Visit to a supplier of pneumatic axes that machine builders fit into packaging and assembly machines. They want a rodless pneumatic linear cylinder with a guided carriage, 350 mm stroke, for pushing tools and trays across a machine. We would sell 1,000 a year. Other strokes will follow.

- **Room:** 610 mm long and 90 x 90 mm in section, everything included. Mass 3.5 kg at most.
- **Work:** 15 kg, horizontal. 250 N at the carriage on 6 bar; lines may reach 8 bar. Up to 1.5 m/s with light loads. Nothing has to hold when the air is off.
- **Stopping:** it must stop 15 kg from 0.5 m/s by itself. For faster work their customers fit their own M14 x 1.5 shock absorbers, with stop nuts 19 mm across flats. These push back with up to 2.2 kN.
- **Carriage load:** 3,100 N pressed into the carriage or sideways, each alone and in the guide's line, moving or at rest.
- **Fits:** G1/8 air ports. One end is often buried in the machine, so both hoses must be able to go to the other. Tool plates use M6 in two rows 50 mm apart, at 30 mm pitch. End brackets use M5 on a 27 mm square.
- **Sensing:** users clamp on their own magnetic switches anywhere along the stroke and want the leads out of the way.
- **Surroundings:** indoors, 5 to 50 °C, paper dust. Five million double strokes with nothing but greasing.
- **Cost:** 240 euros to make, at that volume.

We have our own machining and assembly. Around us are foundries, moulders, sheet-metal and rubber firms, platers, spring makers, extruders and the usual bearing and fastener stockists.

**Design reasoning**

**What the numbers ask**

A 25 mm bore has 491 mm² of piston. At 6 bar that is 295 N, or 250 N after 15 % for friction. At 8 bar it is 393 N, or 333 N at the carriage. With about 1 kg of moving parts, 15 kg at 0.5 m/s carries ½ x 16 x 0.5² = 2 J. At 1.5 m/s it would carry 18 J, which is work for the users' absorbers.

**Getting the force out of the tube**

A magnetic coupling through a closed tube would not leak. It must hold more than 393 N, though, because the piston keeps pushing when a carriage jams. If it slips, the carriage loses its place, and its stacks of magnets work against the cost aim. I choose a slotted barrel: a 3 mm web on the piston yoke passes through a 4 mm slot, and steel bands close the slot in front of and behind it.

**Where the guide goes**

A plain slide with friction of 0.15 would drag 465 N under 3,100 N, more than the thrust. A ball rail it is, bought in size 15, low series, with two runner blocks rated 7.8 kN each. The load is 1,550 N per block, a factor of 5.

Below the barrel, the guide and carriage would reach 53 mm under the bore axis. With 40.5 mm above it, that makes 93.5 mm and breaks the 90 mm limit. So the rail goes on the side.

**The barrel**

At 1,000 a year, with other strokes to come, one extruded 6063 profile cut to length serves the cost aim. It includes the bore, screw ports, dovetails, magnet channels, lead groove and two air ducts. It is extruded closed and slit last, so the bore is sized while the section is still whole. Nine M4 screws hold the rail and enter the solid metal behind it by 6.8 mm. A 1.5 mm shoulder on each side of the rail's foot takes side load.

**Two bands that move out of the way**

The inner band is full-hard 301 stainless, 8 x 0.15 mm. Across the slot, opened to 4.2 mm at 8 bar, it sees 0.8 x 4.2²/8 = 1.8 N mm per mm of length, about 470 MPa. It lies on a flat chord of the bore, and its edges are ground thin so that the round piston seals cross without a step.

Between the seals it dips 5.4 mm under the web. Its tightest radius is 55 mm, so it bends at 193,000 x 0.15/(2 x 55) = 263 MPa. It is level again 45 mm from the piston's middle, before the seal grooves at 46.5 mm. The outer band, 17 x 0.1 mm, keeps dust out and arches over the web. Its tightest radius is 40 mm, at the feet of the arch, which gives 241 MPa. Magnet strips beside the slot hold both bands when there is no pressure.

**A piston that runs on plastic**

The yoke is 6063, sawn from its own extrusion and milled. An acetal guide leads the inner band, and turned acetal support rings run in the bore. The thrust acts on the bore axis but leaves 36 mm above it: 333 x 36 = 12 N m. Taken over 93 mm between the outer edges of the two lands, that is 129 N each. At the root of a ring's 14 mm stub, 24.5 mm away, it gives about 12 MPa. A magnet between the stubs works the switches.

**Joining two guides that are never parallel**

Bolting the yoke to the carriage would make bore and rail fight each other. Instead the link plate has a tongue 43.9 mm wide between two drive blocks 44 mm apart. It passes force along the stroke and is free sideways and in height. Carriage, link plate and blocks are milled 6061. In steel, the carriage and link plate alone would add about 0.7 kg and break the mass limit.

**Stopping**

Rubber alone, giving 1 mm, would take 2 J at 2 kN. So each end has an air cushion. A hollow 8 mm pipe enters a seal in the piston, and the trapped air leaves past a needle over the last 17 mm. A rubber disc takes the remainder. The pipes run into the piston, so they add no length. Caps 44, spigots 40, discs 4 and piston 112 make 200 mm beyond the stroke.

Absorber holders beyond the caps would use up the 60 mm that is left. They clamp on the lower dovetail instead and butt against the caps. A striker on the carriage meets the absorbers, so the blow bypasses the link plate. Its 12 x 16 mm nose sees 2,200 x 13/384 = 74 MPa at the foot.

**Air, and the users' wires**

The left cap's port, the barrel's two ducts and the right cap's second port are joined, so the left chamber can be fed from either end. Two ports leave the works with screwed plugs and one with a pull-out plug. There is nothing electric inside. Switch leads lie in a side groove under a snap-in strip.

**Choosing processes by count**

Small covers, scrapers and the band guide are moulded. Support rings and spigots, with their deep bores and seal grooves, are turned from acetal bar. Holders, jaws, shoes and wipers are cut from extrusions. Blocks and caps are milled, with no casting tools to pay for.

**Putting it together**

1. Thread both bands through the piston on the bench.
2. Push the piston through the barrel bare end first, fit its second seal and draw it back, so no seal lip enters edge first.
3. Fit the spigots, clamp the inner band and then the outer, and add the caps.
4. Fit scrapers and covers, then the rail from the middle outward, blocks, carriage with striker, link plate and drive blocks.
5. Add holders, strip and plugs.

Grease nipples stand out at both ends of the carriage. Piston seals are reached by taking off the link plate, clamp covers, caps, clamps and spigots.

**Check against the brief**

- Stroke 350 mm: met.
- Room: met, 550 mm long and 76 x 81 mm over plugs and holders.
- Mass: met, 3.0 kg.
- 250 N at 6 bar: not shown, as a guessed 15 % of friction leaves just 250 N. To be tested; if it falls short, the bore must grow.
- 8 bar: barrel stress is estimated at 80 MPa against a yield of 170, with the slot opening about 0.2 mm. The two air ducts lie near the middle of an 8 mm wall, where bending strains it least. Each takes 3.5³/8³ = 8 % of its stiffness over a width of 3.5 mm. That leaves about 40 MPa beside them, and the second duct adds about 0.001 mm to the slot's opening. Leakage is to be tested.
- Stopping 15 kg from 0.5 m/s: by estimate not met over five million double strokes. At 6 bar the cushion averages (250 + 118)/441 mm² = 8.3 bar, and at 8 bar (333 + 118)/441 mm² = 10.2 bar. If the pressure climbs evenly from what balances the drive, 5.1 or 6.8 bar, it ends near 12 bar on a 6 bar line and 14 bar on an 8 bar one. Seals rated 10 bar would fall short in both cases, so the piston and cushion seals are rated 16 bar. At 14 bar the barrel's end sees 80 x 14/8 = 140 MPa against 170, and the inner band, over a slot opened to 4.35 mm, about 880 MPa against 965. Both limits are yields, though, and each end meets its peak once in every double stroke, five million times. That is 70 MPa about a mean of 70 in the barrel, where 6063-T6 lasts at about 70 with no mean, and 440 about 440 in the band. So the cushion must be longer, or the wall thicker and the slot narrower. Fatigue of the barrel and the inner band is then to be tested as well. The peaks must be measured before release. Until then, stopping by itself stays open, and both cases need absorbers.
- 1.5 m/s: to be tested. Fed from one end, air for the left chamber would pass a single 3 mm hole at about 104 m/s. Bore and cap edge leave no height for a bigger duct, so two of 3.5 mm lie side by side, each with its own sealing rings and 3 mm holes. That halves the air's speed to about 52 m/s. Still expect somewhat less carriage speed that way. Whether it reaches 1.5 m/s stays open; if not, barrel and caps must grow to fit bigger ducts.
- 3,100 N: met at the runner blocks if the maker confirms 7.8 kN as their dynamic rating: (7.8/1.55)³ x 50 km = 6,400 km, against 3,500 km in five million double strokes. Sag of a barrel held only at its ends is to be tested. Side load toward the upper shoulder can shift the rail by up to 0.15 mm once screw friction gives. Side load applied at the carriage face, 24 mm out from the guide's line, adds 74 N m of roll at 3,100 N; to be tested.
- Absorbers: thread and nut clearance met: the nut's corners reach 11 mm from its axis, and the striker's screw heads begin at 12 mm. The clamp's grip is estimated at 2.7 kN against 2.2 kN; to be tested. A full blow also twists the guide: even with the payload's centre at the carriage face it gives about 67 N m of yaw and 66 N m of pitch, so the guide is to be tested too.
- G1/8, M6, M5 and hoses at one end: met. Both hoses fit only at the right cap, so the unit is turned round if that end is buried. Some lower M6 holes have the striker behind them, so tool screws there must stay within the thread.
- Switches: leads met; the field at the dovetails is to be tested with the users' switches.
- 5 to 50 °C: met by acetal and NBR. At 50 °C a support ring has taken up 24.8 x 30 x 0.000087 = 0.06 mm of its 0.2 mm play.
- Dust: to be tested. Five million double strokes: by estimate not met until cushion or barrel is changed as above, then to be tested.
- 240 euros: not costed; to be priced before release. The bought guide, cut-to-length profiles and absence of castings serve it.

design.py (build123d, millimetres) builds the pieces and their assembly, and ends with product, the parts list, where each made piece names the folder of its shop programs. Its other words: bodies: what moves as one, the first standing still; joins: how the copies of a body hold; joints: a tree, each at 0 in the pose drawn; holds_by: the pair that keeps a setting, or hand, or load; flexible: thin and springy; stops: copies that meet at the end of a range; cables: drawn only; order: each copy with the way it comes from, and how far; show: about six seconds of the product at work; stands: false if it is held, hung or bolted down; mounted: what a wall, door or bench holds; bends: pressed aside as the other moves; in_place: wound, tied or threaded where it sits; carries: the load of its use; yearly: how many are made in a year; spec: the ratings, loads, sizes and flows of such a product; drives: what moves each axis; tools: tool points with their payload. Part 1 of 2:

FILE: design.py
"""Rodless band cylinder, 25 bore x 350 stroke, with a size 15 ball rail along one side.

Sections are given about the bore's axis: x along it, z toward the slot, -y toward the rail.
Caps, spigots and band clamps have x = 0 on the barrel's end face, with +x outward.
"""
import math

from build123d import *


# Main sizes
BORE = 25
STROKE = 350
DEAD_L = 200  # length over the caps, less the stroke
CAP_L = 22
BARREL_L = STROKE + DEAD_L - 2 * CAP_L
SLIDE_X = -8
LEAD = 0.3  # lead-in at holes, and broken edges

# Metric screws: pitch, tap drill, clearance hole
PITCH = {2.5: 0.45, 3: 0.5, 4: 0.7, 5: 0.8, 6: 1}
CORE = {2.5: 2.05, 3: 2.5, 4: 3.3, 5: 4.2, 6: 5}
CLEAR = {2.5: 2.9, 3: 3.4, 4: 4.5, 5: 5.5, 6: 6.6}

# Barrel
TIE = 13.5  # screw ports, on a 27 square
LOBE_R = 4.5
BARREL_TOP = TIE + LOBE_R
GROOVE_FLOOR = 16.5
DOVETAIL_FACE = 20
DOVETAIL_W = 17.5
DOVETAIL_LAND = 0.8
DOVETAIL_ANGLE = 30
BARREL_CORNER_R = 0.4
SLOT_W = 4
SEAT_W = 8.4  # a chord of the bore, on which the inner band seals; it has no recess and no step
SEAT_Z = math.sqrt(BORE ** 2 - SEAT_W ** 2) / 2
RAIL_SEAT, RAIL_TAP, RAIL_DRILL = 22.5, 7.9, 9  # the rail's dovetail is solid, with blind M4 threads
RAIL_BED_W, RAIL_SHOULDER, RAIL_PLAY = 19, 1.5, 0.15  # a shoulder on each side of the rail's foot takes the side load
T_NECK, T_LIP, T_W, T_FLOOR = 4.6, 1.5, 6.4, 16.5  # groove for switch leads, under the cover strip; the switches clamp on the dovetails
STRIP_L = BARREL_L - 1
STRIP_Y, STRIP_W, STRIP_H, STRIP_PLAY = 5.5, 3, 4, 0.2  # magnet strips, deep enough to hold both bands
DUCT_Y, DUCT_Z, DUCT_D = 3.5, -16, 3.5  # two ducts, side by side, carry air to the left end
TIE_TAP = 17
BORE_LEAD = 0.5
COVER_STRIP_W, COVER_STRIP_H = 7, 1
COVER_STRIP_LEG, COVER_STRIP_BARB, COVER_STRIP_DEEP = 1, 0.4, 3.2

# End caps
CAP_W, CAP_R = 40, 4.5
TIE_HEAD_D, TIE_HEAD_L, TIE_SCREW_L = 8, 13.5, 22
TIE_SINK_D, TIE_SINK = 8.2, 14
MOUNT_DEEP = 9  # M5 mounting threads in the cap screws' heads
PORT_D, PORT_PITCH, PORT_CORE = 9.728, 0.907, 8.8  # G1/8, ISO 228
PORT_X, PORT_Z = 13, 3.6
PORT_TAP, SECOND_PORT_DEEP = 8.5, 15
FEED_D, FEED_DEEP = 6, 15  # from the port to the spigot
GALLERY_D, GALLERY_Z, GALLERY_PAST = 3.5, -6, 2  # from the second port; ways go past the middle
SLANT_D = 3  # from there, and from the port itself, to the ducts
DUCT_RING = (4, 1)  # O-rings are bore and cord
DUCT_SINK_D, DUCT_SINK = 6, 0.8
NEEDLE_X, NEEDLE_Z = 5, -2.6
NEEDLE_BORE, NEEDLE_BORE_DEEP = 5.6, 9.1
NEEDLE_M, NEEDLE_PITCH, NEEDLE_TAP, NEEDLE_SEAT = 4, 0.5, 14.5, 16  # M4 x 0.5; depths
BLEED_D, BLEED_Y = 1.5, 6  # the needle's seat, and the way to it
STOP_PIN, STOP_PIN_SUNK, STOP_PIN_DRILL, STOP_PIN_OFF = (1.5, 8), 0.5, 9.5, 2.6  # lies across the needle's waist and keeps it in
TAIL_ROOM_W, TAIL_ROOM_Z, TAIL_ROOM_DEEP = 8, (11.2, 15.2), 9.5  # a slot with round ends for the inner band's tail

# Cushion needle, along its axis from the cap's face
NEEDLE_HEAD_D, NEEDLE_TOP, NEEDLE_HEAD_END = 5.5, -0.2, -7.9  # sunk, so that a fitting's hexagon turns over it
NEEDLE_SLOT, NEEDLE_SLOT_DEEP = 1, 0.8
NEEDLE_WAIST_D, NEEDLE_WAIST = 3.5, (-5.3, -1.6)
NEEDLE_RING, NEEDLE_GROOVE = (4, 1), (-7.3, -5.9)
NEEDLE_NECK_D, NEEDLE_THREAD = 3.2, (-12.7, -9.1)
NEEDLE_STEM_D, NEEDLE_TIP_D, NEEDLE_ANGLE = 2.4, 0.8, 15
NEEDLE_LIFT, NEEDLE_SPARE = 1, 1  # how far it stands open as set, and how much further it opens
STOP_PIN_Y = CAP_W / 2 + NEEDLE_WAIST[0] + NEEDLE_SPARE + STOP_PIN[0] / 2

# Port plugs
PLUG_D, PLUG_H, PLUG_L, PLUG_KEY, PLUG_RING = 14, 2.8, 6, 5, (10, 1.2)
BUNG_D, BUNG_H, BUNG_BORE, BUNG_TAB_W, BUNG_TAB_L, BUNG_TURN = 13, 1.5, 6, 4, 9.5, 20

# Cushion spigot
SPIGOT_D, SPIGOT_L = 24.8, 20
FLANGE_D, FLANGE_T, FLANGE_FLAT, FLANGE_PLAY, RECESS_R = 28, 1.5, -11.8, 0.1, 2.2  # the flat clocks it in the cap
SPIGOT_RING, SPIGOT_GROOVE, SPIGOT_ROOT_D = (20, 2.5), (-18.3, -14.8), 20.7
SPIGOT_ROOT_FLAT = 9.75  # makes room for the ring under the band
PIPE_D, PIPE_BORE, PIPE_L, PIPE_NOSE = 8, 5, 24, (2, 0.6)  # 17 of cushioned travel
FACE_RINGS, FACE_GROOVE_W, FACE_GROOVE, FACE_RELIEF = ((8, 1.5), (18, 1.5)), 2, 1.2, 0.4
VENT_D, VENT_Z, VENT_MOUTH = 2, -7.5, 5  # lets the trapped air out to the needle; its mouth reaches past the disc's rim
DISC_D, DISC_BORE, DISC_T = 17, 7.5, 2  # a plain ring, right at any angle

# Bands and their clamps
INNER_BAND_W, INNER_BAND_T = 8, 0.15
FEATHER_T, FEATHER_ANGLE = 0.01, 10  # its edges are ground thin on the bore's side, so that the seals run from bore to band without a step
INNER_BAND_DIP, INNER_BAND_SLOPE, INNER_BAND_R = 5.4, 11, (125, 55)  # the bow that it takes under the guide: radii of crown and feet
TAIL_L, TAIL_EYE_X, TAIL_EYE_D = 8, 5, 2.5  # it stands out of the barrel, to be held and drawn straight
OUTER_BAND_W, OUTER_BAND_T = 17, 0.1
OUTER_BAND_SLOPE, OUTER_BAND_R = 18, (78, 40)  # the arch that it takes over the pins
BAND_UNDER, BAND_OVER = SEAT_Z - INNER_BAND_T, BARREL_TOP + OUTER_BAND_T
BAND_SLOT_L = 3.8  # lets a band be drawn straight before it is clamped
CLAMP_X = (-10.2, -3.8)  # screws of the outer and of the inner band
CLAMP_L, CLAMP_W, CLAMP_T, CLAMP_R = 6, 13, 2, 1
CLAMP_SCREW_L, TIP_ROOM_D, TIP_ROOM = 12, 3, 1.4
INLAY_W, INLAY_T, INLAY_PLAY = 6, 3, 0.1
HOOD_L, HOOD_W, HOOD_H, HOOD_TOP_W = 18.5, 17.5, 7.3, 11  # clamp cover
HOOD_SHOULDER, HOOD_NOSE_R, HOOD_RAKE = 4.8, 16, 4
HOOD_WALL, HOOD_BOSS_W, HOOD_CLEAR, HOOD_SOCKET_D = 1.4, 6, 2.1, 4.6
HOOD_RIBS, HOOD_RIB_D, HOOD_GRIP_D = 4, 0.8, 4.2  # crush ribs that grip the screws' heads
DRAFT = 1.5

# Piston yoke
YOKE_L, YOKE_W, YOKE_UNDER, YOKE_TOP = 111, 33, 20.3, 31
YOKE_HOLES = (65, 25)  # M5
HUB_L, HUB_D, HUB_W, HUB_TOP, WEB_W = 44, 24, 19, 11.3, 3  # the part in the bore, and its web
INNER_WAY_W, INNER_WAY, INNER_WAY_BEVEL = 10.8, (5.5, 9.3), 1.1  # holds the band guide
GUIDE_PLAY, CHANNEL = 0.1, 8.6  # the inner band runs in a channel of acetal, in the guide and in the support rings
OUTER_WAY_W, OUTER_WAY, OUTER_WAY_R = 17.6, (22.6, 29.5), 4.5
SHOE_Y, WIPER_Y, KEEP_DEEP = (10.6, 13), (14, 15.4), 1.2  # grooves in the underside
SHOE_PLAY, WIPER_GRIP, WIPER_PRESS, WIPER_LIP_T = 0.2, 0.1, 0.3, 0.6
BAND_PIN_X, BAND_PIN_Z = 19, 25
BAND_PIN_D, BAND_PIN_HEAD, BAND_PIN_DIMPLE = 3, (7, 0.8), (2, 1)
BAND_PIN_PLAY, BARB, BARB_L, BARB_W, BARB_SLIT = 0.1, 0.35, 2, 1.8, (1.1, 8)  # its split tip snaps out behind the yoke
STUB_D, STUB_Z, STUB_L, STUB_PLAY = 14, -2.5, 16, 0.06  # the support rings' stubs lie low, clear of the band
STUB_ROOT_R, STUB_LEAD, ROLL_PIN_X, ROLL_PIN = 0.8, 0.6, 13, (2.5, 18)
MAGNET_D, MAGNET_L = 12, 5  # its poles lie along the stroke; the stubs shut it in with its keepers
KEEPER_D, KEEPER_T = 13.8, 3.4
END_COVER_T, END_COVER_UNDER = 3, 18.6
END_SCREW_Y, END_SCREW_Z, END_SCREW_L, END_TAP, END_DRILL = 12, 26.3, 8, 6.5, 8.5
SCRAPER_W, SCRAPER_T, SCRAPER_H, SCRAPER_PLAY = 19.3, 3.1, 4, 0.15
SCRAPER_ROOM_Z, SCRAPER_ROOM_R = 24.4, 2
SPRING_Y, SPRING_D, SPRING_WIRE, SPRING_COILS, SPRING_FREE, PEG = 5, 3, 0.35, 5, 9.5, (2.1, 2)
SCRAPER_X = YOKE_L / 2 - SCRAPER_T / 2 - SCRAPER_PLAY
SPRING_L = OUTER_WAY[1] - BAND_OVER - SCRAPER_H

# Support ring: the piston's end, with x from the yoke's middle
PISTON_END = DEAD_L / 2 - CAP_L - SPIGOT_L - DISC_T
LAND_D, LAND_X, NECK_D = 24.8, 34, 23
SEAL_GROOVE, SEAL_ROOT_D, SEAL_L, COLLAR_D = (46.5, 52.5), 17, 5.5, 18.4
RAMP_PLAY = 0.25  # under the band
CUSHION_BORE, CUSHION_DEEP = 9, 24
START_SLOT, START_SLOT_DEEP = 2, 0.8  # across the end face: lets the starting air out to the whole piston while it lies on the cushion disc
CUSHION_GROOVE, CUSHION_SEAL_D, CUSHION_SEAL_L = (50.5, 54.3), 12, 3.4
PISTON_LIPS, CUSHION_LIPS = (0.15, 0.4), (0.25, 0.25)  # by which the seals' inner and outer lips press
PISTON_HEEL, CUSHION_HEEL = 0.9, 0.1  # by which their heels stand back: only the piston seal's lip bends under the band

# Ball rail, low series, size 15
RAIL_L, RAIL_W, RAIL_H, RAIL_WAIST = 500, 15, 12.5, 11.5
RAIL_PITCH, RAIL_SCREWS, RAIL_SINK_D, RAIL_SINK, RAIL_SCREW_L = 60, 9, 7.5, 5.3, 14
GUIDE_H, GUIDE_GAP = 24, 4.5
BLOCK_L, BLOCK_W, BLOCK_HOLES, BLOCK_TAP, BLOCK_X = 39.8, 34, 26, 6, 43
RETURN_L, END_SEAL_L, NIPPLE_L, NIPPLE_DOWN = 7, 1.5, 5.7, 5.5
SIDE_PORT_D, SIDE_PORT_DEEP = 2.5, 1  # blind grease ports in the return caps' sides
SEAL_SCREW_Y, SEAL_SCREW_Z, SEAL_SCREW_L, SEAL_TAP, NIPPLE_TAP = 12.5, 15, 12, 5, 6
RAIL_X = [RAIL_PITCH * (k - (RAIL_SCREWS - 1) / 2) for k in range(RAIL_SCREWS)]

# Carriage
CARRIAGE_L, CARRIAGE_W, CARRIAGE_T, CARRIAGE_FACE = 144, 63, 12, 53
BLOCK_SEAT = CARRIAGE_FACE - RAIL_SEAT - GUIDE_H  # thickness over the blocks
CHANNEL_W = 34.2
LOAD_PITCH, LOAD_Z = 30, 25  # M6
BLOCK_SINK_D, BLOCK_SINK, BLOCK_SCREW_L = 7.5, 4, 8
LOAD_HOLES = [(k * LOAD_PITCH, z) for z in (LOAD_Z, -LOAD_Z) for k in range(-2, 3)] + [(s * LOAD_PITCH / 2, -LOAD_Z) for s in (-1, 1)]
BLOCK_SCREWS = [(s * BLOCK_X + i * BLOCK_HOLES / 2, k * BLOCK_HOLES / 2) for s in (-1, 1) for i in (-1, 1) for k in (-1, 1)]

# Link plate and drive blocks
LINK_T, LINK_EDGE_Y, LINK_ROOT_R = 9, -19.5, 3
TONGUE_W, TONGUE_PLAY = 44, 0.05
LINK_SCREW_X = [LOAD_PITCH * (k - 1.5) for k in range(4)]
LINK_SCREW_Y = -CARRIAGE_FACE + CARRIAGE_T / 2
LINK_SINK_D, LINK_SINK, LINK_SCREW_L, LINK_TAP, LINK_DRILL = 8, 4.2, 12, 9, 11.5
DOWEL_X, DOWEL_D, DOWEL_L, DOWEL_DEEP, DOWEL_PRESS_D, DOWEL_SLIP_D = 37.5, 3, 8, 5, 2.98, 3.05
LINK_TOP = CARRIAGE_W / 2 + LINK_T
DRIVE_END, DRIVE_FLAT_END, DRIVE_TIP = YOKE_L / 2 + END_COVER_T, 44, 2
DRIVE_H = LINK_TOP - YOKE_TOP
DRIVE_SINK_D, DRIVE_SINK, DRIVE_SCREW_L = 10, 5.5, 12

# Holders for the shock absorbers that the user fits, and the striker that meets those
HOLDER_L = 30
HOLDER_X = (BARREL_L - HOLDER_L) / 2  # its hooks butt on the cap
HOLDER_FRONT, HOLDER_BOSS, HOLDER_BEVEL, HOLDER_T = -30, 20, 3, 12.5
HOLDER_STEP_Y, HOLDER_BACK, JAW_GAP, JAW_HEEL = -11, 1, 1, 1.5  # the jaw rocks on its heel
JAW_FACE = 14
HOOK_H, HOOK_BACK, HOOK_RELIEF = 2.3, 10.3, 0.2
BUTT_H, BUTT_Y = 1.6, 19  # a broad back behind each hook, which also butts on the cap
HOLDER_SCREW_X, HOLDER_SCREW_Z, HOLDER_SCREW_L = 7.5, -26, 16
JAW_SINK_D, JAW_SINK = 10, 5
HOLDER_TAP, HOLDER_DRILL = 9.5, 11.5
ABSORBER_Y, ABSORBER_Z, ABSORBER_M, ABSORBER_PITCH = -21, -30, 14, 1.5  # takes an M14 x 1.5 shock absorber
STRIKER_L, STRIKER_T, STRIKER_NOSE, STRIKER_H, STRIKER_R = 58, 7, 12, 26, 3.2  # foot and screw heads clear an absorber's stop nut of 19 across flats
STRIKER_Z, TENON_H, TENON_PLAY, TENON_ROOM = (-35, -19), 2, 0.04, 0.2  # a tenon as wide as the nose takes the blow, in a groove of the carriage
STRIKER_X, STRIKER_SINK_D, STRIKER_SINK, STRIKER_SCREW_L = 22.5, 9.5, 4, 10
STRIKER_TAP, STRIKER_DRILL = 8.3, 9.8  # blind M5 threads of its own, between the load holes
AXIS_Z = DOVETAIL_FACE + HOLDER_BOSS

UP = (Align.CENTER, Align.CENTER, Align.MIN)
DOWN = (Align.CENTER, Align.CENTER, Align.MAX)
PLUS_X, MINUS_X, PLUS_Y, MINUS_Y, PLUS_Z, MINUS_Z = (1, 0, 0), (-1, 0, 0), (0, 1, 0), (0, -1, 0), (0, 0, 1), (0, 0, -1)


def tan(angle):
    return math.tan(math.radians(angle))


def facing(at, way):
    """A place on a face, with z along its outward normal."""
    return Location(Plane(origin=at, z_dir=way))


def hole(d, depth, lead=0):
    """Cuts a hole below each active location, with a lead-in at its mouth."""
    Cylinder(d / 2, depth, align=DOWN, mode=Mode.SUBTRACT)
    if lead:
        Cone(d / 2, d / 2 + lead, lead, align=DOWN, mode=Mode.SUBTRACT)


def outline(plane, points):
    """A sketch of one polygon."""
    with BuildSketch(plane) as sketch:
        with BuildLine():
            Polyline(*points, close=True)
        make_face()
    return sketch.sketch


def mirrored(points):
    """The half outline of (u, v) points, and its image about u = 0."""
    return [*points, *[(-u, v) for u, v in reversed(points)]]


def flank(depth):
    """Half the width of a dovetail, so far below its face."""
    return DOVETAIL_W / 2 - max(depth - DOVETAIL_LAND, 0) * tan(DOVETAIL_ANGLE)


# ---------------------------------------------------------------- barrel


def bore_section(stock=0):
    """The bore, with its flat seat for the band."""
    with BuildSketch() as section:
        Circle(BORE / 2 - stock)
        with Locations((0, SEAT_Z - stock)):
            Rectangle(BORE, BORE, align=(Align.CENTER, Align.MIN), mode=Mode.SUBTRACT)
    return section.sketch


def barrel_section():
    deep = DOVETAIL_FACE - GROOVE_FLOOR
    with BuildSketch() as section:
        Polygon(*mirrored([(TIE, -GROOVE_FLOOR), (GROOVE_FLOOR, -TIE), (GROOVE_FLOOR, TIE), (TIE, BARREL_TOP)]), align=None)
        with GridLocations(2 * TIE, 2 * TIE, 2, 2):
            Circle(LOBE_R)
        for turn, width, face in ((-90, RAIL_BED_W, RAIL_SEAT + RAIL_SHOULDER), (0, DOVETAIL_W, DOVETAIL_FACE), (90, DOVETAIL_W, DOVETAIL_FACE)):
            edge = GROOVE_FLOOR + (width / 2 - flank(deep)) / tan(DOVETAIL_ANGLE)
            dovetail = mirrored([(flank(deep), -GROOVE_FLOOR), (width / 2, -edge), (width / 2, -face)])
            Polygon(*dovetail[::-1], rotation=turn, align=None)
        fillet(section.vertices().filter_by(lambda v: v.Y < BARREL_TOP - 0.1), BARREL_CORNER_R)
        add(bore_section(), mode=Mode.SUBTRACT)
        Rectangle(SLOT_W, BORE, align=(Align.CENTER, Align.MIN), mode=Mode.SUBTRACT)
        with Locations((-RAIL_SEAT, 0)):
            Rectangle(2 * RAIL_SHOULDER, RAIL_W + RAIL_PLAY, align=(Align.MAX, Align.CENTER), mode=Mode.SUBTRACT)
        chamfer(section.vertices().group_by(Axis.X)[0].filter_by(lambda v: abs(v.Y) < RAIL_W / 2 + RAIL_PLAY), LEAD)
        with Locations((STRIP_Y, BARREL_TOP), (-STRIP_Y, BARREL_TOP)):
            Rectangle(STRIP_W + STRIP_PLAY, 2 * (STRIP_H + STRIP_PLAY), mode=Mode.SUBTRACT)
        with Locations((T_FLOOR, 0)):
            RectangleRounded(DOVETAIL_FACE - T_LIP - T_FLOOR, T_W, BARREL_CORNER_R / 2, align=(Align.MIN, Align.CENTER), mode=Mode.SUBTRACT)
            Rectangle(DOVETAIL_FACE, T_NECK, align=(Align.MIN, Align.CENTER), mode=Mode.SUBTRACT)
        with GridLocations(2 * TIE, 2 * TIE, 2, 2):
            Circle(CORE[5] / 2, mode=Mode.SUBTRACT)
        with Locations((DUCT_Y, DUCT_Z), (-DUCT_Y, DUCT_Z)):
            Circle(DUCT_D / 2, mode=Mode.SUBTRACT)
    return section.sketch


def make_barrel():
    with BuildPart() as barrel:
        extrude(Plane.YZ * barrel_section(), BARREL_L / 2, dir=PLUS_X, both=True)
        for end in (1, -1):
            with Locations(facing((end * BARREL_L / 2, 0, 0), (end, 0, 0))):
                Cone(BORE / 2 - 1, BORE / 2 + BORE_LEAD, 1 + BORE_LEAD, align=DOWN, mode=Mode.SUBTRACT)
                with GridLocations(2 * TIE, 2 * TIE, 2, 2):
                    hole(5, TIE_TAP, LEAD)
        with Locations(*[facing((x, -RAIL_SEAT, 0), MINUS_Y) for x in RAIL_X]):
            hole(4, RAIL_TAP, LEAD)
            hole(CORE[4], RAIL_DRILL)
    return barrel.part


def make_magnet_strip():
    with BuildPart() as strip:
        Box(STRIP_L, STRIP_W, STRIP_H, align=UP)
    return strip.part


def cover_strip_section():
    """About the dovetail's face: a crowned head and two barbed legs."""
    leg = T_NECK / 2
    with BuildSketch() as section:
        with BuildLine():
            Polyline((0.4, COVER_STRIP_W / 2), (0, COVER_STRIP_W / 2), (0, leg), (-T_LIP, leg), (-T_LIP, leg + COVER_STRIP_BARB), (-T_LIP - 0.4, leg + COVER_STRIP_BARB),
                     (-COVER_STRIP_DEEP, leg - 0.3), (-COVER_STRIP_DEEP, leg - COVER_STRIP_LEG), (0, leg - COVER_STRIP_LEG), (0, 0))
            mirror(about=Plane.XZ)
            ThreePointArc((0.4, COVER_STRIP_W / 2), (COVER_STRIP_H, 0), (0.4, -COVER_STRIP_W / 2))
        make_face()
    return section.sketch


def make_cover_strip():
    with BuildPart() as strip:
        extrude(Plane.YZ * cover_strip_section(), STRIP_L / 2, dir=PLUS_X, both=True)
    return strip.part


# ---------------------------------------------------------------- bands

PIN_R = (BAND_PIN_D - BAND_PIN_PLAY) / 2
ARCH_R = OUTER_BAND_R[0] - OUTER_BAND_T / 2  # the outer band's underside, which lies on both pins
OUTER_BAND_RISE = BAND_PIN_Z - math.sqrt((ARCH_R - PIN_R) ** 2 - BAND_PIN_X ** 2) + ARCH_R - BARREL_TOP
INNER_WAVE = dict(rise=-INNER_BAND_DIP, slope=INNER_BAND_SLOPE, radii=INNER_BAND_R)
OUTER_WAVE = dict(rise=OUTER_BAND_RISE, slope=OUTER_BAND_SLOPE, radii=OUTER_BAND_R)
INNER_BAND = dict(wave=INNER_WAVE, half=BARREL_L / 2 + TAIL_L, width=INNER_BAND_W, t=INNER_BAND_T, slots=CLAMP_X, eyes=[TAIL_EYE_X], feather=INNER_BAND_T - FEATHER_T)
OUTER_BAND = dict(wave=OUTER_WAVE, half=BARREL_L / 2 + CLAMP_X[0] + CLAMP_L / 2, width=OUTER_BAND_W, t=OUTER_BAND_T, slots=CLAMP_X[:1], eyes=[], feather=0)


def wave_straight(rise, slope, radii):
    """Length of the straight between the crown and the foot of a band's wave."""
    angle = math.radians(slope)
    return (abs(rise) - sum(radii) * (1 - math.cos(angle))) / math.sin(angle)


def wave_run(rise, slope, radii):
    """From the wave's middle to where the band lies level again."""
    angle = math.radians(slope)
    return sum(radii) * math.sin(angle) + wave_straight(rise, slope, radii) * math.cos(angle)


def wave_line(wave, ends, middle=0, level=0):
    """A band's middle line in (x, z) from one end to the other: level, foot, straight, crown, and back again."""
    rise, (crown_r, foot_r) = wave["rise"], wave["radii"]
    turn = math.copysign(wave["slope"], rise)
    with BuildLine() as line:
        edge = Line((ends[0], level), (middle - wave_run(**wave), level))
        for radius, angle in ((foot_r, turn), (crown_r, -2 * turn)):
            arc = JernArc(edge @ 1, edge % 1, radius, angle)
            edge = Line(arc @ 1, arc @ 1 + (arc % 1) * wave_straight(**wave))
        arc = JernArc(edge @ 1, edge % 1, foot_r, turn)
        Line(arc @ 1, (ends[1], level))
    return line.wire()


def band(wave, half, width, t, slots, eyes, feather):
    """A steel band as it lies round the yoke; its underside is z = 0 at both ends."""
    edge = [(width / 2 - feather / tan(FEATHER_ANGLE), 0), (width / 2, feather)] if feather else [(width / 2, 0)]
    with BuildPart() as strip:
        sweep(outline(Plane.YZ.offset(-half), mirrored([*edge, (width / 2, t)])), Plane.XZ * wave_line(wave, (-half, half), SLIDE_X, t / 2))
        with BuildSketch():
            for end in (1, -1):
                for x in slots:
                    with Locations((end * (BARREL_L / 2 + x), 0)):
                        SlotOverall(BAND_SLOT_L, CLEAR[2.5])
                for x in eyes:
                    with Locations((end * (BARREL_L / 2 + x), 0)):
                        Circle(TAIL_EYE_D / 2)
        extrude(amount=t, mode=Mode.SUBTRACT)
    return strip.part


def make_inner_band():
    return band(**INNER_BAND)


def make_outer_band():
    return band(**OUTER_BAND)


def beside_inner_band(level, side):
    """All that lies above (side 1) or below (-1) the inner band's bow, when that is laid with its ends at this level."""
    with BuildSketch() as region:
        with BuildLine():
            add(wave_line(INNER_WAVE, (-YOKE_L, YOKE_L), level=level))
            Polyline((YOKE_L, level), (YOKE_L, side * BORE), (-YOKE_L, side * BORE), (-YOKE_L, level))
        make_face()
    return Plane.XZ * region.sketch


def make_band_clamp():
    with BuildPart() as clamp:
        with BuildSketch():
            RectangleRounded(CLAMP_L, CLAMP_W, CLAMP_R)
            Circle(CLEAR[2.5] / 2, mode=Mode.SUBTRACT)
        extrude(amount=CLAMP_T)
    return clamp.part


CLAMP_PITCH, CLAMP_MID = CLAMP_X[1] - CLAMP_X[0], sum(CLAMP_X) / 2


def make_inlay_nut():
    with BuildPart() as nut:
        with BuildSketch():
            SlotCenterToCenter(CLAMP_PITCH, INLAY_W)
            with GridLocations(CLAMP_PITCH, 1, 2, 1):
                Circle(2.5 / 2, mode=Mode.SUBTRACT)
        extrude(amount=INLAY_T)
    return nut.part


def hood(wall):
    """The clamp cover's outside, or with a wall the room in it: bevelled shoulders and a round, raked nose."""
    half, high = HOOD_W / 2 - wall, HOOD_H - wall
    shoulder = HOOD_SHOULDER - wall / 2
    with BuildPart() as body:
        extrude(outline(Plane.YZ, mirrored([(half, 0), (half - shoulder * tan(DRAFT), shoulder), (HOOD_TOP_W / 2 - wall / 3, high)])), HOOD_L, dir=MINUS_X)
        with BuildPart(mode=Mode.INTERSECT):
            with Locations((HOOD_NOSE_R - HOOD_L, 0, 0)):
                Cone(HOOD_NOSE_R - 1.15 * wall, HOOD_NOSE_R - HOOD_RAKE - 1.15 * wall, HOOD_H, align=UP)
        split(bisect_by=Plane(origin=(-wall, 0, 0), z_dir=(-1, 0, -tan(DRAFT))))
    return body.part


def make_clamp_cover():
    with BuildPart() as cover:
        add(hood(0))
        with BuildPart(mode=Mode.SUBTRACT):
            add(hood(HOOD_WALL))
            with BuildSketch(Plane(origin=(CLAMP_MID, 0, HOOD_CLEAR))):  # boss for the sockets
                SlotCenterToCenter(CLAMP_PITCH, HOOD_BOSS_W)
            extrude(amount=HOOD_H, taper=-DRAFT, mode=Mode.SUBTRACT)
        mouth = mirrored([(CLAMP_W / 2 + 0.5, 0), (CLAMP_W / 2 + 0.4, HOOD_CLEAR)])  # open toward the cap
        extrude(outline(Plane.YZ, mouth), 2 * HOOD_WALL, dir=MINUS_X, mode=Mode.SUBTRACT)
        with Locations(*[facing((x, 0, HOOD_CLEAR), MINUS_Z) for x in CLAMP_X]):
            deep = HOOD_H - HOOD_WALL - HOOD_CLEAR
            hole(HOOD_SOCKET_D, deep)
            with PolarLocations((HOOD_GRIP_D + HOOD_RIB_D) / 2, HOOD_RIBS, 45):
                with Locations((0, 0, -LEAD)):
                    Cone(HOOD_RIB_D / 2, HOOD_RIB_D / 8, LEAD, align=UP)
                    Cylinder(HOOD_RIB_D / 2, deep, align=DOWN)
    return cover.part


# ---------------------------------------------------------------- ends

SPIGOT_PROFILE = [  # (x, radius), from the pipe's tip
    (-SPIGOT_L - PIPE_L, PIPE_D / 2 - PIPE_NOSE[1]), (-SPIGOT_L - PIPE_L + PIPE_NOSE[0], PIPE_D / 2), (-SPIGOT_L, PIPE_D / 2),
    (-SPIGOT_L, SPIGOT_D / 2 - BORE_LEAD), (-SPIGOT_L + BORE_LEAD, SPIGOT_D / 2), (0, SPIGOT_D / 2), (0, FLANGE_D / 2), (FLANGE_T - LEAD, FLANGE_D / 2), (FLANGE_T, FLANGE_D / 2 - LEAD)]


def ring_radius(ring):
    return (ring[0] + ring[1]) / 2


def groove(x0, x1, r0, r1):
    """The section of a turned groove."""
    return outline(Plane.XY, [(x0, r0), (x1, r0), (x1, r1), (x0, r1)])


def inlay_pocket():
    with BuildSketch(Plane(origin=(CLAMP_MID, 0, BAND_UNDER))) as pocket:
        SlotCenterToCenter(CLAMP_PITCH, INLAY_W + 2 * INLAY_PLAY)
    return pocket.sketch


def make_cushion_spigot():
    with BuildPart() as spigot:
        revolve(outline(Plane.XY, [*SPIGOT_PROFILE, (FLANGE_T, PIPE_BORE / 2), (-SPIGOT_L - PIPE_L, PIPE_BORE / 2)]), Axis.X)
        revolve(groove(*SPIGOT_GROOVE, SPIGOT_ROOT_D / 2, BORE), Axis.X, mode=Mode.SUBTRACT)
        for ring in FACE_RINGS:
            revolve(groove(FLANGE_T - FACE_GROOVE, FLANGE_T, ring_radius(ring) - FACE_GROOVE_W / 2, ring_radius(ring) + FACE_GROOVE_W / 2), Axis.X, mode=Mode.SUBTRACT)
        revolve(groove(FLANGE_T - FACE_RELIEF, FLANGE_T, *map(ring_radius, FACE_RINGS)), Axis.X, mode=Mode.SUBTRACT)
        with Locations((0, 0, BAND_UNDER)):  # the band's bed, which runs on through the flange for its tail
            Box(2 * SPIGOT_L, BORE, BORE, align=UP, mode=Mode.SUBTRACT)
        with Locations((sum(SPIGOT_GROOVE) / 2, 0, SPIGOT_ROOT_FLAT)):
            Box(SPIGOT_GROOVE[1] - SPIGOT_GROOVE[0], BORE, BORE, align=UP, mode=Mode.SUBTRACT)
        with Locations((0, 0, FLANGE_FLAT)):
            Box(2 * SPIGOT_L, BORE, BORE, align=(Align.MIN, Align.CENTER, Align.MAX), mode=Mode.SUBTRACT)
        extrude(inlay_pocket(), -INLAY_T, mode=Mode.SUBTRACT)
        with Locations(*[(x, 0, BAND_UNDER - INLAY_T) for x in CLAMP_X]):
            hole(TIP_ROOM_D, TIP_ROOM)
        with Locations(facing((-SPIGOT_L, 0, VENT_Z), MINUS_X)):
            hole(VENT_D, FLANGE_T + SPIGOT_L, (VENT_MOUTH - VENT_D) / 2)
    return spigot.part


def make_cushion_disc():
    with BuildPart() as disc:
        with BuildSketch():
            Circle(DISC_D / 2)
            Circle(DISC_BORE / 2, mode=Mode.SUBTRACT)
        extrude(amount=DISC_T)
    return disc.part


SLANT_FROM, SLANT_TO = Vector(DUCT_SINK, DUCT_Y, DUCT_Z), Vector(PORT_X, 0, GALLERY_Z)  # the other duct's runs beside it


def on_cap(x, z, side):
    """A place on the cap's +y face, or (side -1) half a turn about the bore from it."""
    return facing((x, side * CAP_W / 2, side * z), (0, side, 0))


def cap_recess():
    with BuildSketch() as recess:
        Circle(FLANGE_D / 2 + FLANGE_PLAY)
        with Locations((0, FLANGE_FLAT - FLANGE_PLAY)):
            Rectangle(CAP_W, CAP_W, align=(Align.CENTER, Align.MAX), mode=Mode.SUBTRACT)
        fillet(recess.vertices().group_by(Axis.Y)[0], RECESS_R)
    return recess.sketch


def cap_section():
    with BuildSketch() as section:
        RectangleRounded(CAP_W, CAP_W, CAP_R)
    return section.sketch


def tail_room():
    with BuildSketch() as room:
        with Locations((0, sum(TAIL_ROOM_Z) / 2)):
            SlotOverall(TAIL_ROOM_W + TAIL_ROOM_Z[1] - TAIL_ROOM_Z[0], TAIL_ROOM_Z[1] - TAIL_ROOM_Z[0])
    return room.sketch


def stop_pin_mouth(side):
    """On the cap's inner face, where the barrel covers it."""
    return facing((0, side * STOP_PIN_Y, side * (NEEDLE_Z - STOP_PIN_OFF)), MINUS_X)


def end_cap(side, second_port):
    with BuildPart() as cap:
        extrude(Plane.YZ * cap_section(), CAP_L, dir=PLUS_X)
        chamfer(cap.edges().group_by(Axis.X)[0] + cap.edges().group_by(Axis.X)[-1], LEAD)
        with Locations(facing((CAP_L, 0, 0), PLUS_X)):
            with GridLocations(2 * TIE, 2 * TIE, 2, 2):
                hole(CLEAR[5], CAP_L)
                hole(TIE_SINK_D, TIE_SINK, LEAD)
        extrude(Plane.YZ * cap_recess(), FLANGE_T, dir=PLUS_X, mode=Mode.SUBTRACT)
        extrude(Plane.YZ * tail_room(), TAIL_ROOM_DEEP, dir=PLUS_X, mode=Mode.SUBTRACT)
        with Locations(facing((0, 0, 0), MINUS_X)):
            hole(FEED_D, FEED_DEEP)
        with Locations(stop_pin_mouth(side)):
            hole(STOP_PIN[0], STOP_PIN_DRILL, LEAD)
        with Locations(on_cap(PORT_X, PORT_Z, side)):
            hole(PORT_CORE, CAP_W / 2 + GALLERY_PAST)
            hole(PORT_D, PORT_TAP)
        with Locations(on_cap(NEEDLE_X, NEEDLE_Z, side)):
            hole(NEEDLE_BORE, NEEDLE_BORE_DEEP, LEAD)
            hole(NEEDLE_M, NEEDLE_TAP)
            hole(NEEDLE_M - NEEDLE_PITCH, NEEDLE_SEAT)
            hole(BLEED_D, CAP_W / 2)
        with Locations(facing((0, side * BLEED_Y, side * NEEDLE_Z), MINUS_X)):
            hole(BLEED_D, NEEDLE_X)
        if second_port:
            with Locations(on_cap(PORT_X, PORT_Z, -side)):
                hole(PORT_CORE, SECOND_PORT_DEEP)
                hole(PORT_D, PORT_TAP)
            with Locations(on_cap(PORT_X, -GALLERY_Z, -side)):
                hole(GALLERY_D, CAP_W / 2 + GALLERY_PAST)
        with Locations(*[facing((0, s * DUCT_Y, DUCT_Z), MINUS_X) for s in (1, -1)]):
            hole(DUCT_SINK_D, DUCT_SINK)
        with Locations(*[facing(SLANT_TO + Vector(0, y, 0), SLANT_TO - SLANT_FROM) for y in (0, -2 * DUCT_Y)]):
            hole(SLANT_D, (SLANT_TO - SLANT_FROM).length + SLANT_D / 2)
    return cap.part


def make_right_cap():
    return end_cap(1, second_port=True)


def make_left_cap():
    return end_cap(-1, second_port=False)


NEEDLE_SHUT = NEEDLE_LIFT - NEEDLE_SEAT  # where the cone is as wide as the seat
NEEDLE_PROFILE = [  # (radius, z), from the tip
    (NEEDLE_TIP_D / 2, NEEDLE_SHUT - (BLEED_D - NEEDLE_TIP_D) / 2 / tan(NEEDLE_ANGLE)), (NEEDLE_STEM_D / 2, NEEDLE_SHUT + (NEEDLE_STEM_D - BLEED_D) / 2 / tan(NEEDLE_ANGLE)),
    (NEEDLE_STEM_D / 2, NEEDLE_THREAD[0]), (NEEDLE_M / 2 - 0.4, NEEDLE_THREAD[0]), (NEEDLE_M / 2, NEEDLE_THREAD[0] + 0.4), (NEEDLE_M / 2, NEEDLE_HEAD_END),
    (NEEDLE_HEAD_D / 2 - LEAD, NEEDLE_HEAD_END), (NEEDLE_HEAD_D / 2, NEEDLE_HEAD_END + LEAD), (NEEDLE_HEAD_D / 2, NEEDLE_TOP)]


def make_cushion_needle():
    with BuildPart() as needle:
        revolve(outline(Plane.XZ, [*NEEDLE_PROFILE, (0, NEEDLE_TOP), (0, NEEDLE_PROFILE[0][1])]), Axis.Z)
        for root, z0, z1 in ((NEEDLE_WAIST_D, *NEEDLE_WAIST), (NEEDLE_RING[0], *NEEDLE_GROOVE), (NEEDLE_NECK_D, NEEDLE_THREAD[1], NEEDLE_HEAD_END)):
            revolve(outline(Plane.XZ, [(root / 2, z0), (NEEDLE_HEAD_D, z0), (NEEDLE_HEAD_D, z1), (root / 2, z1)]), Axis.Z, mode=Mode.SUBTRACT)
        with Locations((0, 0, NEEDLE_TOP)):
            Box(2 * NEEDLE_HEAD_D, NEEDLE_SLOT, NEEDLE_SLOT_DEEP, align=DOWN, mode=Mode.SUBTRACT)
    return needle.part


# ---------------------------------------------------------------- piston


def inner_way(play=0):
    """The way through the hub, or with play the band guide's outside."""
    half, low, high = INNER_WAY_W / 2 - play, INNER_WAY[0] + play, INNER_WAY[1]
    return mirrored([(half, low), (half, high - INNER_WAY_BEVEL), (half - INNER_WAY_BEVEL, high)])


def yoke_section():
    with BuildSketch() as section:
        Circle(HUB_D / 2)
        with Locations((0, HUB_TOP)):
            Rectangle(HUB_W, HUB_D, align=(Align.CENTER, Align.MAX), mode=Mode.INTERSECT)
        Rectangle(WEB_W, YOKE_UNDER, align=(Align.CENTER, Align.MIN))
        with Locations((0, YOKE_UNDER)):
            Rectangle(YOKE_W, YOKE_TOP - YOKE_UNDER, align=(Align.CENTER, Align.MIN))
        Polygon(*inner_way(), align=None, mode=Mode.SUBTRACT)
        with Locations((0, OUTER_WAY[0])):
            Rectangle(OUTER_WAY_W, OUTER_WAY[1] - OUTER_WAY[0], align=(Align.CENTER, Align.MIN), mode=Mode.SUBTRACT)
        for y0, y1 in (SHOE_Y, WIPER_Y):
            with Locations(((y0 + y1) / 2, YOKE_UNDER), (-(y0 + y1) / 2, YOKE_UNDER)):
                Rectangle(y1 - y0, 2 * KEEP_DEEP, mode=Mode.SUBTRACT)
    return section.sketch


def band_openings():
    """The outer band climbs through these, over the web."""
    with BuildSketch() as openings:
        with PolarLocations(HUB_L / 2, 2):
            RectangleRounded((YOKE_L - HUB_L) / 2 + OUTER_WAY_R, OUTER_WAY_W, OUTER_WAY_R, align=(Align.MIN, Align.CENTER))
    return openings.sketch


def scraper_guide():
    with BuildSketch() as guide:
        with Locations((0, SCRAPER_ROOM_Z)):
            RectangleRounded(SCRAPER_W + 2 * SCRAPER_PLAY, 2 * SCRAPER_H, SCRAPER_ROOM_R, align=(Align.CENTER, Align.MAX))
    return guide.sketch


def make_piston_yoke():
    with BuildPart() as yoke:
        extrude(Plane.YZ * yoke_section(), YOKE_L / 2, dir=PLUS_X, both=True)
        with Locations((0, 0, YOKE_UNDER)):  # hub and web end short of the top
            with PolarLocations(HUB_L / 2, 2):
                Box(YOKE_L, YOKE_W, YOKE_L, align=(Align.MIN, Align.CENTER, Align.MAX), mode=Mode.SUBTRACT)
        extrude(Plane.XY.offset(YOKE_UNDER) * band_openings(), OUTER_WAY[0] - YOKE_UNDER, mode=Mode.SUBTRACT)
        for end in (1, -1):
            extrude(Plane.YZ.offset(end * YOKE_L / 2) * scraper_guide(), SCRAPER_T + 2 * SCRAPER_PLAY, dir=(-end, 0, 0), mode=Mode.SUBTRACT)
            with Locations(*[facing((end * YOKE_L / 2, s * END_SCREW_Y, END_SCREW_Z), (end, 0, 0)) for s in (1, -1)]):
                hole(3, END_TAP)
                hole(CORE[3], END_DRILL)
            with Locations(facing((end * HUB_L / 2, 0, STUB_Z), (end, 0, 0))):
                hole(STUB_D, HUB_L, STUB_LEAD)
            with Locations(facing((end * ROLL_PIN_X, HUB_W / 2, STUB_Z), PLUS_Y)):
                hole(ROLL_PIN[0], HUB_W, LEAD)
            with Locations(facing((end * BAND_PIN_X, YOKE_W / 2, BAND_PIN_Z), PLUS_Y)):
                hole(BAND_PIN_D, YOKE_W, LEAD)
        with Locations((0, 0, YOKE_TOP)):
            with GridLocations(*YOKE_HOLES, 2, 2):
                hole(5, YOKE_TOP - YOKE_UNDER, LEAD)
    return yoke.part


def make_band_guide():
    """Lines the way through the hub: its curved roof bows the inner band down, and its skirts lead the band's edges."""
    with BuildPart() as guide:
        extrude(outline(Plane.YZ, inner_way(GUIDE_PLAY)), HUB_L / 2 - GUIDE_PLAY, both=True)
        extrude(beside_inner_band(SEAT_Z, -1), CHANNEL / 2, both=True, mode=Mode.SUBTRACT)
        chamfer(guide.edges().filter_by(Axis.Y).filter_by(lambda e: e.length > CHANNEL / 2), LEAD)
    return guide.part


STUB_END, STUB_R = HUB_L / 2 - STUB_L, (STUB_D - STUB_PLAY) / 2
SUPPORT_PROFILE = [  # (x, radius), from the shoulder
    (HUB_L / 2, NECK_D / 2), (LAND_X - 2, NECK_D / 2), (LAND_X, LAND_D / 2), (SEAL_GROOVE[0], LAND_D / 2), (SEAL_GROOVE[0], SEAL_ROOT_D / 2), (SEAL_GROOVE[1], SEAL_ROOT_D / 2),
    (SEAL_GROOVE[1], COLLAR_D / 2), (PISTON_END - BORE_LEAD, COLLAR_D / 2), (PISTON_END, COLLAR_D / 2 - BORE_LEAD)]


def make_support_ring():
    with BuildPart() as ring:
        revolve(outline(Plane.XY, [*SUPPORT_PROFILE, (PISTON_END, 0), (HUB_L / 2, 0)]), Axis.X)
        with Locations(facing((HUB_L / 2, 0, STUB_Z), MINUS_X)):
            Cylinder(STUB_R, STUB_L, align=UP)
        rims = ring.edges().filter_by(GeomType.CIRCLE).filter_by(lambda e: abs(e.radius - STUB_R) < 0.01).sort_by(Axis.X)
        fillet(rims[-1], STUB_ROOT_R)
        chamfer(ring.edges().group_by(Axis.X)[0], BORE_LEAD)
        with Locations(facing((PISTON_END, 0, 0), PLUS_X)):
            hole(CUSHION_BORE, CUSHION_DEEP, LEAD)
        revolve(groove(*CUSHION_GROOVE, CUSHION_BORE / 4, CUSHION_SEAL_D / 2), Axis.X, mode=Mode.SUBTRACT)
        with Locations((PISTON_END, 0, 0)):
            Box(START_SLOT_DEEP, BORE, START_SLOT, align=(Align.MAX, Align.CENTER, Align.CENTER), mode=Mode.SUBTRACT)
        extrude(beside_inner_band(BAND_UNDER - RAMP_PLAY, 1), CHANNEL / 2, both=True, mode=Mode.SUBTRACT)  # the ramp lifts the band back to its seat; the land bears on both sides of it
        with Locations(facing((ROLL_PIN_X, STUB_D, STUB_Z), PLUS_Y)):
            hole(ROLL_PIN[0], 2 * STUB_D)
    return ring.part


def make_keeper():
    with BuildPart() as keeper:
        Cylinder(KEEPER_D / 2, KEEPER_T, align=UP)
        chamfer(keeper.edges().group_by(Axis.Z)[0], LEAD)
    return keeper.part


BARB_Z = -YOKE_W - 3 * BAND_PIN_PLAY
BAND_PIN_L = BARB_L - BARB_Z


def make_band_pin():
    with BuildPart() as pin:
        with Locations((0, 0, BARB_Z)):
            Cone(BAND_PIN_D / 2 - BARB, BAND_PIN_D / 2 + BARB, BARB_L, align=DOWN)
            Box(2 * BAND_PIN_D, BARB_W, BARB_L, align=DOWN, mode=Mode.INTERSECT)
        Cylinder(PIN_R, -BARB_Z, align=DOWN)
        with Locations((0, 0, -BAND_PIN_L)):
            Box(BARB_SLIT[0], BAND_PIN_D, BARB_SLIT[1], align=UP, mode=Mode.SUBTRACT)
        Cylinder(BAND_PIN_HEAD[0] / 2, BAND_PIN_HEAD[1], align=UP)
        chamfer(pin.edges().group_by(Axis.Z)[-1], LEAD)
        with Locations((0, 0, BAND_PIN_HEAD[1])):
            Cone(0, BAND_PIN_DIMPLE[0] / 2, BAND_PIN_DIMPLE[1], align=DOWN, mode=Mode.SUBTRACT)
    return pin.part


SHOE_W, SHOE_L = SHOE_Y[1] - SHOE_Y[0] - SHOE_PLAY, YOKE_L - 0.4
SHOE_SECTION = mirrored([(SHOE_W / 2 - LEAD, BARREL_TOP + SHOE_PLAY), (SHOE_W / 2, BARREL_TOP + SHOE_PLAY + LEAD), (SHOE_W / 2, YOKE_UNDER + KEEP_DEEP)])


def make_slide_shoe():
    with BuildPart() as shoe:
        extrude(outline(Plane.YZ, SHOE_SECTION), SHOE_L / 2, both=True)
    return shoe.part


WIPER_LIP_Y = 16.2  # where the lip lies on the barrel's corner
WIPER_LIP_Z = TIE + math.sqrt(LOBE_R ** 2 - (WIPER_LIP_Y - TIE) ** 2)
WIPER_FOOT = (WIPER_Y[0] - WIPER_GRIP, WIPER_Y[1] + WIPER_GRIP)
WIPER_SECTION = [  # a foot in the yoke's groove, and a thin lip that flares outward and bends
    (WIPER_FOOT[0], YOKE_UNDER + KEEP_DEEP), (WIPER_FOOT[0], YOKE_UNDER), (WIPER_LIP_Y, WIPER_LIP_Z - WIPER_PRESS), (WIPER_LIP_Y + 0.8 * WIPER_LIP_T, WIPER_LIP_Z - WIPER_PRESS + 0.6 * WIPER_LIP_T),
    (WIPER_FOOT[0] + 1.25 * WIPER_LIP_T, YOKE_UNDER), (WIPER_FOOT[1], YOKE_UNDER), (WIPER_FOOT[1], YOKE_UNDER + KEEP_DEEP)]


def make_side_wiper():
    with BuildPart() as wiper:
        extrude(outline(Plane.YZ, WIPER_SECTION), SHOE_L / 2, both=True)
    return wiper.part


COUNTERSINK_D = 2.24 * 3  # ISO 10642 M3


def make_wiper_cover():
    with BuildPart() as cover:
        with BuildSketch(Plane.YZ):
            with Locations((0, END_COVER_UNDER)):
                RectangleRounded(YOKE_W, YOKE_TOP - END_COVER_UNDER, 0.5, align=(Align.CENTER, Align.MIN))
        extrude(amount=END_COVER_T, taper=DRAFT)
        with Locations(*[facing((END_COVER_T, s * END_SCREW_Y, END_SCREW_Z), PLUS_X) for s in (1, -1)]):
            hole(CLEAR[3], END_COVER_T, (COUNTERSINK_D - CLEAR[3]) / 2)
    return cover.part


def make_scraper():
    with BuildPart() as scraper:
        with BuildSketch():
            Rectangle(SCRAPER_T, SCRAPER_W)
        extrude(amount=-SCRAPER_H, taper=DRAFT)
        chamfer(scraper.edges().group_by(Axis.Z)[0].filter_by(Axis.Y).sort_by(Axis.X)[0], 1)  # leads the band down; the outer edge scrapes
        with GridLocations(1, 2 * SPRING_Y, 1, 2):
            Cone(PEG[0] / 2, PEG[0] / 2 - 0.2, PEG[1], align=UP)
    return scraper.part


def make_scraper_spring():
    with BuildPart() as spring:
        Cylinder(SPRING_D / 2, SPRING_L, align=UP)
        Cylinder(SPRING_D / 2 - SPRING_WIRE, SPRING_L, align=UP, mode=Mode.SUBTRACT)
    return spring.part


# ---------------------------------------------------------------- guide


def make_carriage():
    """The load face is z = 0, and +y is the link plate's edge."""
    with BuildPart() as carriage:
        Box(CARRIAGE_L, CARRIAGE_W, CARRIAGE_T, align=DOWN)
        chamfer(carriage.edges().group_by(Axis.Z)[-1].filter_by(lambda e: e.center().Y < 1), LEAD)
        with Locations((0, 0, -BLOCK_SEAT)):
            Box(CARRIAGE_L, CHANNEL_W, CARRIAGE_T, align=DOWN, mode=Mode.SUBTRACT)
        with Locations((0, 0, TENON_H + TENON_ROOM - CARRIAGE_T)):
            Box(STRIKER_NOSE + TENON_PLAY, CARRIAGE_W, CARRIAGE_T, align=(Align.CENTER, Align.MAX, Align.MAX), mode=Mode.SUBTRACT)
        with Locations(*[facing((s * STRIKER_X, -LOAD_Z, -CARRIAGE_T), MINUS_Z) for s in (1, -1)]):
            hole(5, STRIKER_TAP, LEAD)
            hole(CORE[5], STRIKER_DRILL)
        with Locations(*LOAD_HOLES):
            hole(6, CARRIAGE_T, LEAD)
        with Locations(*BLOCK_SCREWS):
            hole(CLEAR[4], CARRIAGE_T)
            hole(BLOCK_SINK_D, BLOCK_SINK, LEAD)
        with Locations(*[facing((x, CARRIAGE_W / 2, -CARRIAGE_T / 2), PLUS_Y) for x in LINK_SCREW_X]):
            hole(4, LINK_TAP, LEAD)
            hole(CORE[4], LINK_DRILL)
        with Locations(*[facing((s * DOWEL_X, CARRIAGE_W / 2, -CARRIAGE_T / 2), PLUS_Y) for s in (1, -1)]):
            hole(DOWEL_PRESS_D, DOWEL_DEEP, LEAD)
    return carriage.part


def link_outline():
    half = TONGUE_W / 2 - TONGUE_PLAY
    with BuildSketch() as plate:
        Polygon(*mirrored([(CARRIAGE_L / 2, -CARRIAGE_FACE), (CARRIAGE_L / 2, LINK_EDGE_Y), (half, LINK_EDGE_Y), (half, YOKE_W / 2)]), align=None)
        fillet(plate.vertices().filter_by(lambda v: abs(v.X) < TONGUE_W and v.Y < 0), LINK_ROOT_R)
    return plate.sketch

def make_link_plate():
    with BuildPart() as link:
        extrude(link_outline(), LINK_T, dir=PLUS_Z)
        chamfer(link.edges().group_by(Axis.Z)[-1], LEAD)
        with Locations(*[(x, LINK_SCREW_Y, LINK_T) for x in LINK_SCREW_X]):
            hole(CLEAR[4], LINK_T)
            hole(LINK_SINK_D, LINK_SINK, LEAD)
        with Locations(*[facing((s * DOWEL_X, LINK_SCREW_Y, 0), MINUS_Z) for s in (1, -1)]):
            hole(DOWEL_SLIP_D, DOWEL_DEEP, LEAD)
    return link.part


DRIVE_SECTION = [(TONGUE_W / 2, 0), (DRIVE_END, 0), (DRIVE_END, DRIVE_TIP), (DRIVE_FLAT_END, DRIVE_H), (TONGUE_W / 2 + LEAD, DRIVE_H), (TONGUE_W / 2, DRIVE_H - LEAD)]


def make_drive_block():
    with BuildPart() as block:
        extrude(outline(Plane.XZ, DRIVE_SECTION), YOKE_W / 2, both=True)
        with Locations(*[(YOKE_HOLES[0] / 2, s * YOKE_HOLES[1] / 2, DRIVE_H) for s in (1, -1)]):
            hole(CLEAR[5], DRIVE_H)
            hole(DRIVE_SINK_D, DRIVE_SINK)
    return block.part


def striker_outline():
    """The tee before its tenon is cut."""
    with BuildSketch() as tee:
        Polygon(*mirrored([(STRIKER_L / 2, -TENON_H), (STRIKER_L / 2, STRIKER_T), (STRIKER_NOSE / 2, STRIKER_T), (STRIKER_NOSE / 2, STRIKER_H)]), align=None)
        fillet(tee.vertices().filter_by(lambda v: abs(v.X) < STRIKER_NOSE and v.Y < STRIKER_H), STRIKER_R)
    return tee.sketch


def make_striker():
    with BuildPart() as striker:
        extrude(Plane.XY.offset(STRIKER_Z[0]) * striker_outline(), STRIKER_Z[1] - STRIKER_Z[0], dir=PLUS_Z)
        with GridLocations(STRIKER_L + STRIKER_NOSE, 1, 2, 1):  # the seats on both sides of the tenon
            Box(STRIKER_L, TENON_H, -STRIKER_Z[0], align=(Align.CENTER, Align.MAX, Align.MAX), mode=Mode.SUBTRACT)
        chamfer(striker.edges().group_by(Axis.Y)[0].filter_by(Axis.Z), LEAD)
        with Locations(*[facing((s * STRIKER_X, STRIKER_T, -LOAD_Z), PLUS_Y) for s in (1, -1)]):
            hole(CLEAR[5], STRIKER_T)
            hole(STRIKER_SINK_D, STRIKER_SINK)
    return striker.part


HOLDER_UNDER, BUTT_Z = -DOVETAIL_FACE - HOLDER_T, BUTT_H - DOVETAIL_FACE
HOOK = [(y, rise - DOVETAIL_FACE) for y, rise in (  # over one flank of the lower dovetail
    (flank(0) + HOOK_RELIEF, 0), (flank(0) + HOOK_RELIEF, DOVETAIL_LAND - HOOK_RELIEF / tan(DOVETAIL_ANGLE)), (flank(HOOK_H), HOOK_H), (HOOK_BACK, HOOK_H), (HOOK_BACK + HOOK_H - BUTT_H, BUTT_H))]
HOLDER_SECTION = [(HOLDER_BACK, HOLDER_UNDER), (HOLDER_BACK, -DOVETAIL_FACE), *[(-y, z) for y, z in HOOK], (-BUTT_Y, BUTT_Z), (-BUTT_Y - BUTT_H, -DOVETAIL_FACE), (HOLDER_FRONT + HOLDER_BEVEL, -DOVETAIL_FACE),
                  (HOLDER_FRONT, -DOVETAIL_FACE - HOLDER_BEVEL), (HOLDER_FRONT, -AXIS_Z), (HOLDER_STEP_Y, -AXIS_Z), (HOLDER_STEP_Y + HOLDER_BOSS - HOLDER_T, HOLDER_UNDER)]
JAW_SECTION = [(JAW_FACE, HOLDER_UNDER), (JAW_FACE, BUTT_Z), *HOOK[::-1], (HOLDER_BACK + JAW_GAP, -DOVETAIL_FACE), (HOLDER_BACK + JAW_GAP, HOLDER_UNDER + JAW_HEEL),
               (HOLDER_BACK, HOLDER_UNDER + JAW_HEEL), (HOLDER_BACK, HOLDER_UNDER)]


def holder_screws(y):
    return [(s * HOLDER_SCREW_X, y, HOLDER_SCREW_Z) for s in (1, -1)]


def make_absorber_holder():
    with BuildPart() as holder:
        extrude(outline(Plane.YZ, HOLDER_SECTION), HOLDER_L / 2, both=True)
        with Locations(*[facing((end * HOLDER_L / 2, ABSORBER_Y, ABSORBER_Z), (end, 0, 0)) for end in (1, -1)]):
            hole(ABSORBER_M, HOLDER_L, LEAD)
        with Locations(*[facing(at, PLUS_Y) for at in holder_screws(HOLDER_BACK)]):
            hole(5, HOLDER_TAP, LEAD)
            hole(CORE[5], HOLDER_DRILL)
    return holder.part


def make_holder_jaw():
    with BuildPart() as jaw:
        extrude(outline(Plane.YZ, JAW_SECTION), HOLDER_L / 2, both=True)
        with Locations(*[facing(at, PLUS_Y) for at in holder_screws(JAW_FACE)]):
            hole(JAW_SINK_D, JAW_SINK)
            hole(CLEAR[5], JAW_FACE)
    return jaw.part


# ---------------------------------------------------------------- bought parts

SOCKET_HEADS = {2.5: (4.5, 2.5, 2), 4: (7, 4, 3), 5: (8.5, 5, 4)}  # ISO 4762: head, its height, and key
LOW_HEADS = {4: (7, 2.8, 2.5)}  # DIN 7984


def socket(key, top, depth):
    """Cuts a hexagon socket down from z = top."""
    with BuildSketch(Plane.XY.offset(top)) as hexagon:
        RegularPolygon(key / 2, 6, major_radius=False)
    extrude(hexagon.sketch, -depth, mode=Mode.SUBTRACT)


def make_socket_screw(d, length, heads=SOCKET_HEADS):
    head, high, key = heads[d]
    with BuildPart() as screw:
        Cylinder(head / 2, high, align=UP)
        chamfer(screw.edges().group_by(Axis.Z)[-1], 0.08 * d)
        Cylinder(d / 2, length, align=DOWN)
        chamfer(screw.edges().group_by(Axis.Z)[0], 0.1 * d)
        socket(key, high, 0.55 * d)
    return screw.part


def make_cover_screw():
    with BuildPart() as screw:
        Cylinder(3 / 2, END_SCREW_L, align=DOWN)
        chamfer(screw.edges().group_by(Axis.Z)[0], LEAD)
        Cone(3 / 2, COUNTERSINK_D / 2, (COUNTERSINK_D - 3) / 2, align=DOWN)
        socket(2, 0, 1.3)
    return screw.part


def make_cap_screw():
    with BuildPart() as screw:
        Cylinder(TIE_HEAD_D / 2, TIE_HEAD_L, align=UP)
        Cylinder(5 / 2, TIE_SCREW_L, align=DOWN)
        chamfer(screw.edges().group_by(Axis.Z)[0] + screw.edges().group_by(Axis.Z)[-1], 0.5)
        with Locations((0, 0, TIE_HEAD_L)):
            hole(5, MOUNT_DEEP, LEAD)
        socket(4, TIE_HEAD_L - MOUNT_DEEP, 2.5)
    return screw.part


def make_o_ring(ring):
    with BuildPart() as o_ring:
        Torus(ring_radius(ring), ring[1] / 2)
    return o_ring.part


def make_spring_pin(d, length):
    with BuildPart() as pin:
        with Locations((0, 0, -length / 2)):
            Cylinder(d / 2, length)
            chamfer(pin.edges().filter_by(GeomType.CIRCLE), 0.2 * d, 0.1 * d)
            Cylinder(0.3 * d, length, mode=Mode.SUBTRACT)
        with Locations((0, -d / 2, -length / 2)):
            Box(0.12 * d, d, length, mode=Mode.SUBTRACT)
    return pin.part


def make_pin(d, length):
    with BuildPart() as pin:
        Cylinder(d / 2, length, align=UP)
        chamfer(pin.edges().filter_by(GeomType.CIRCLE), min(0.1 * d, LEAD))
    return pin.part
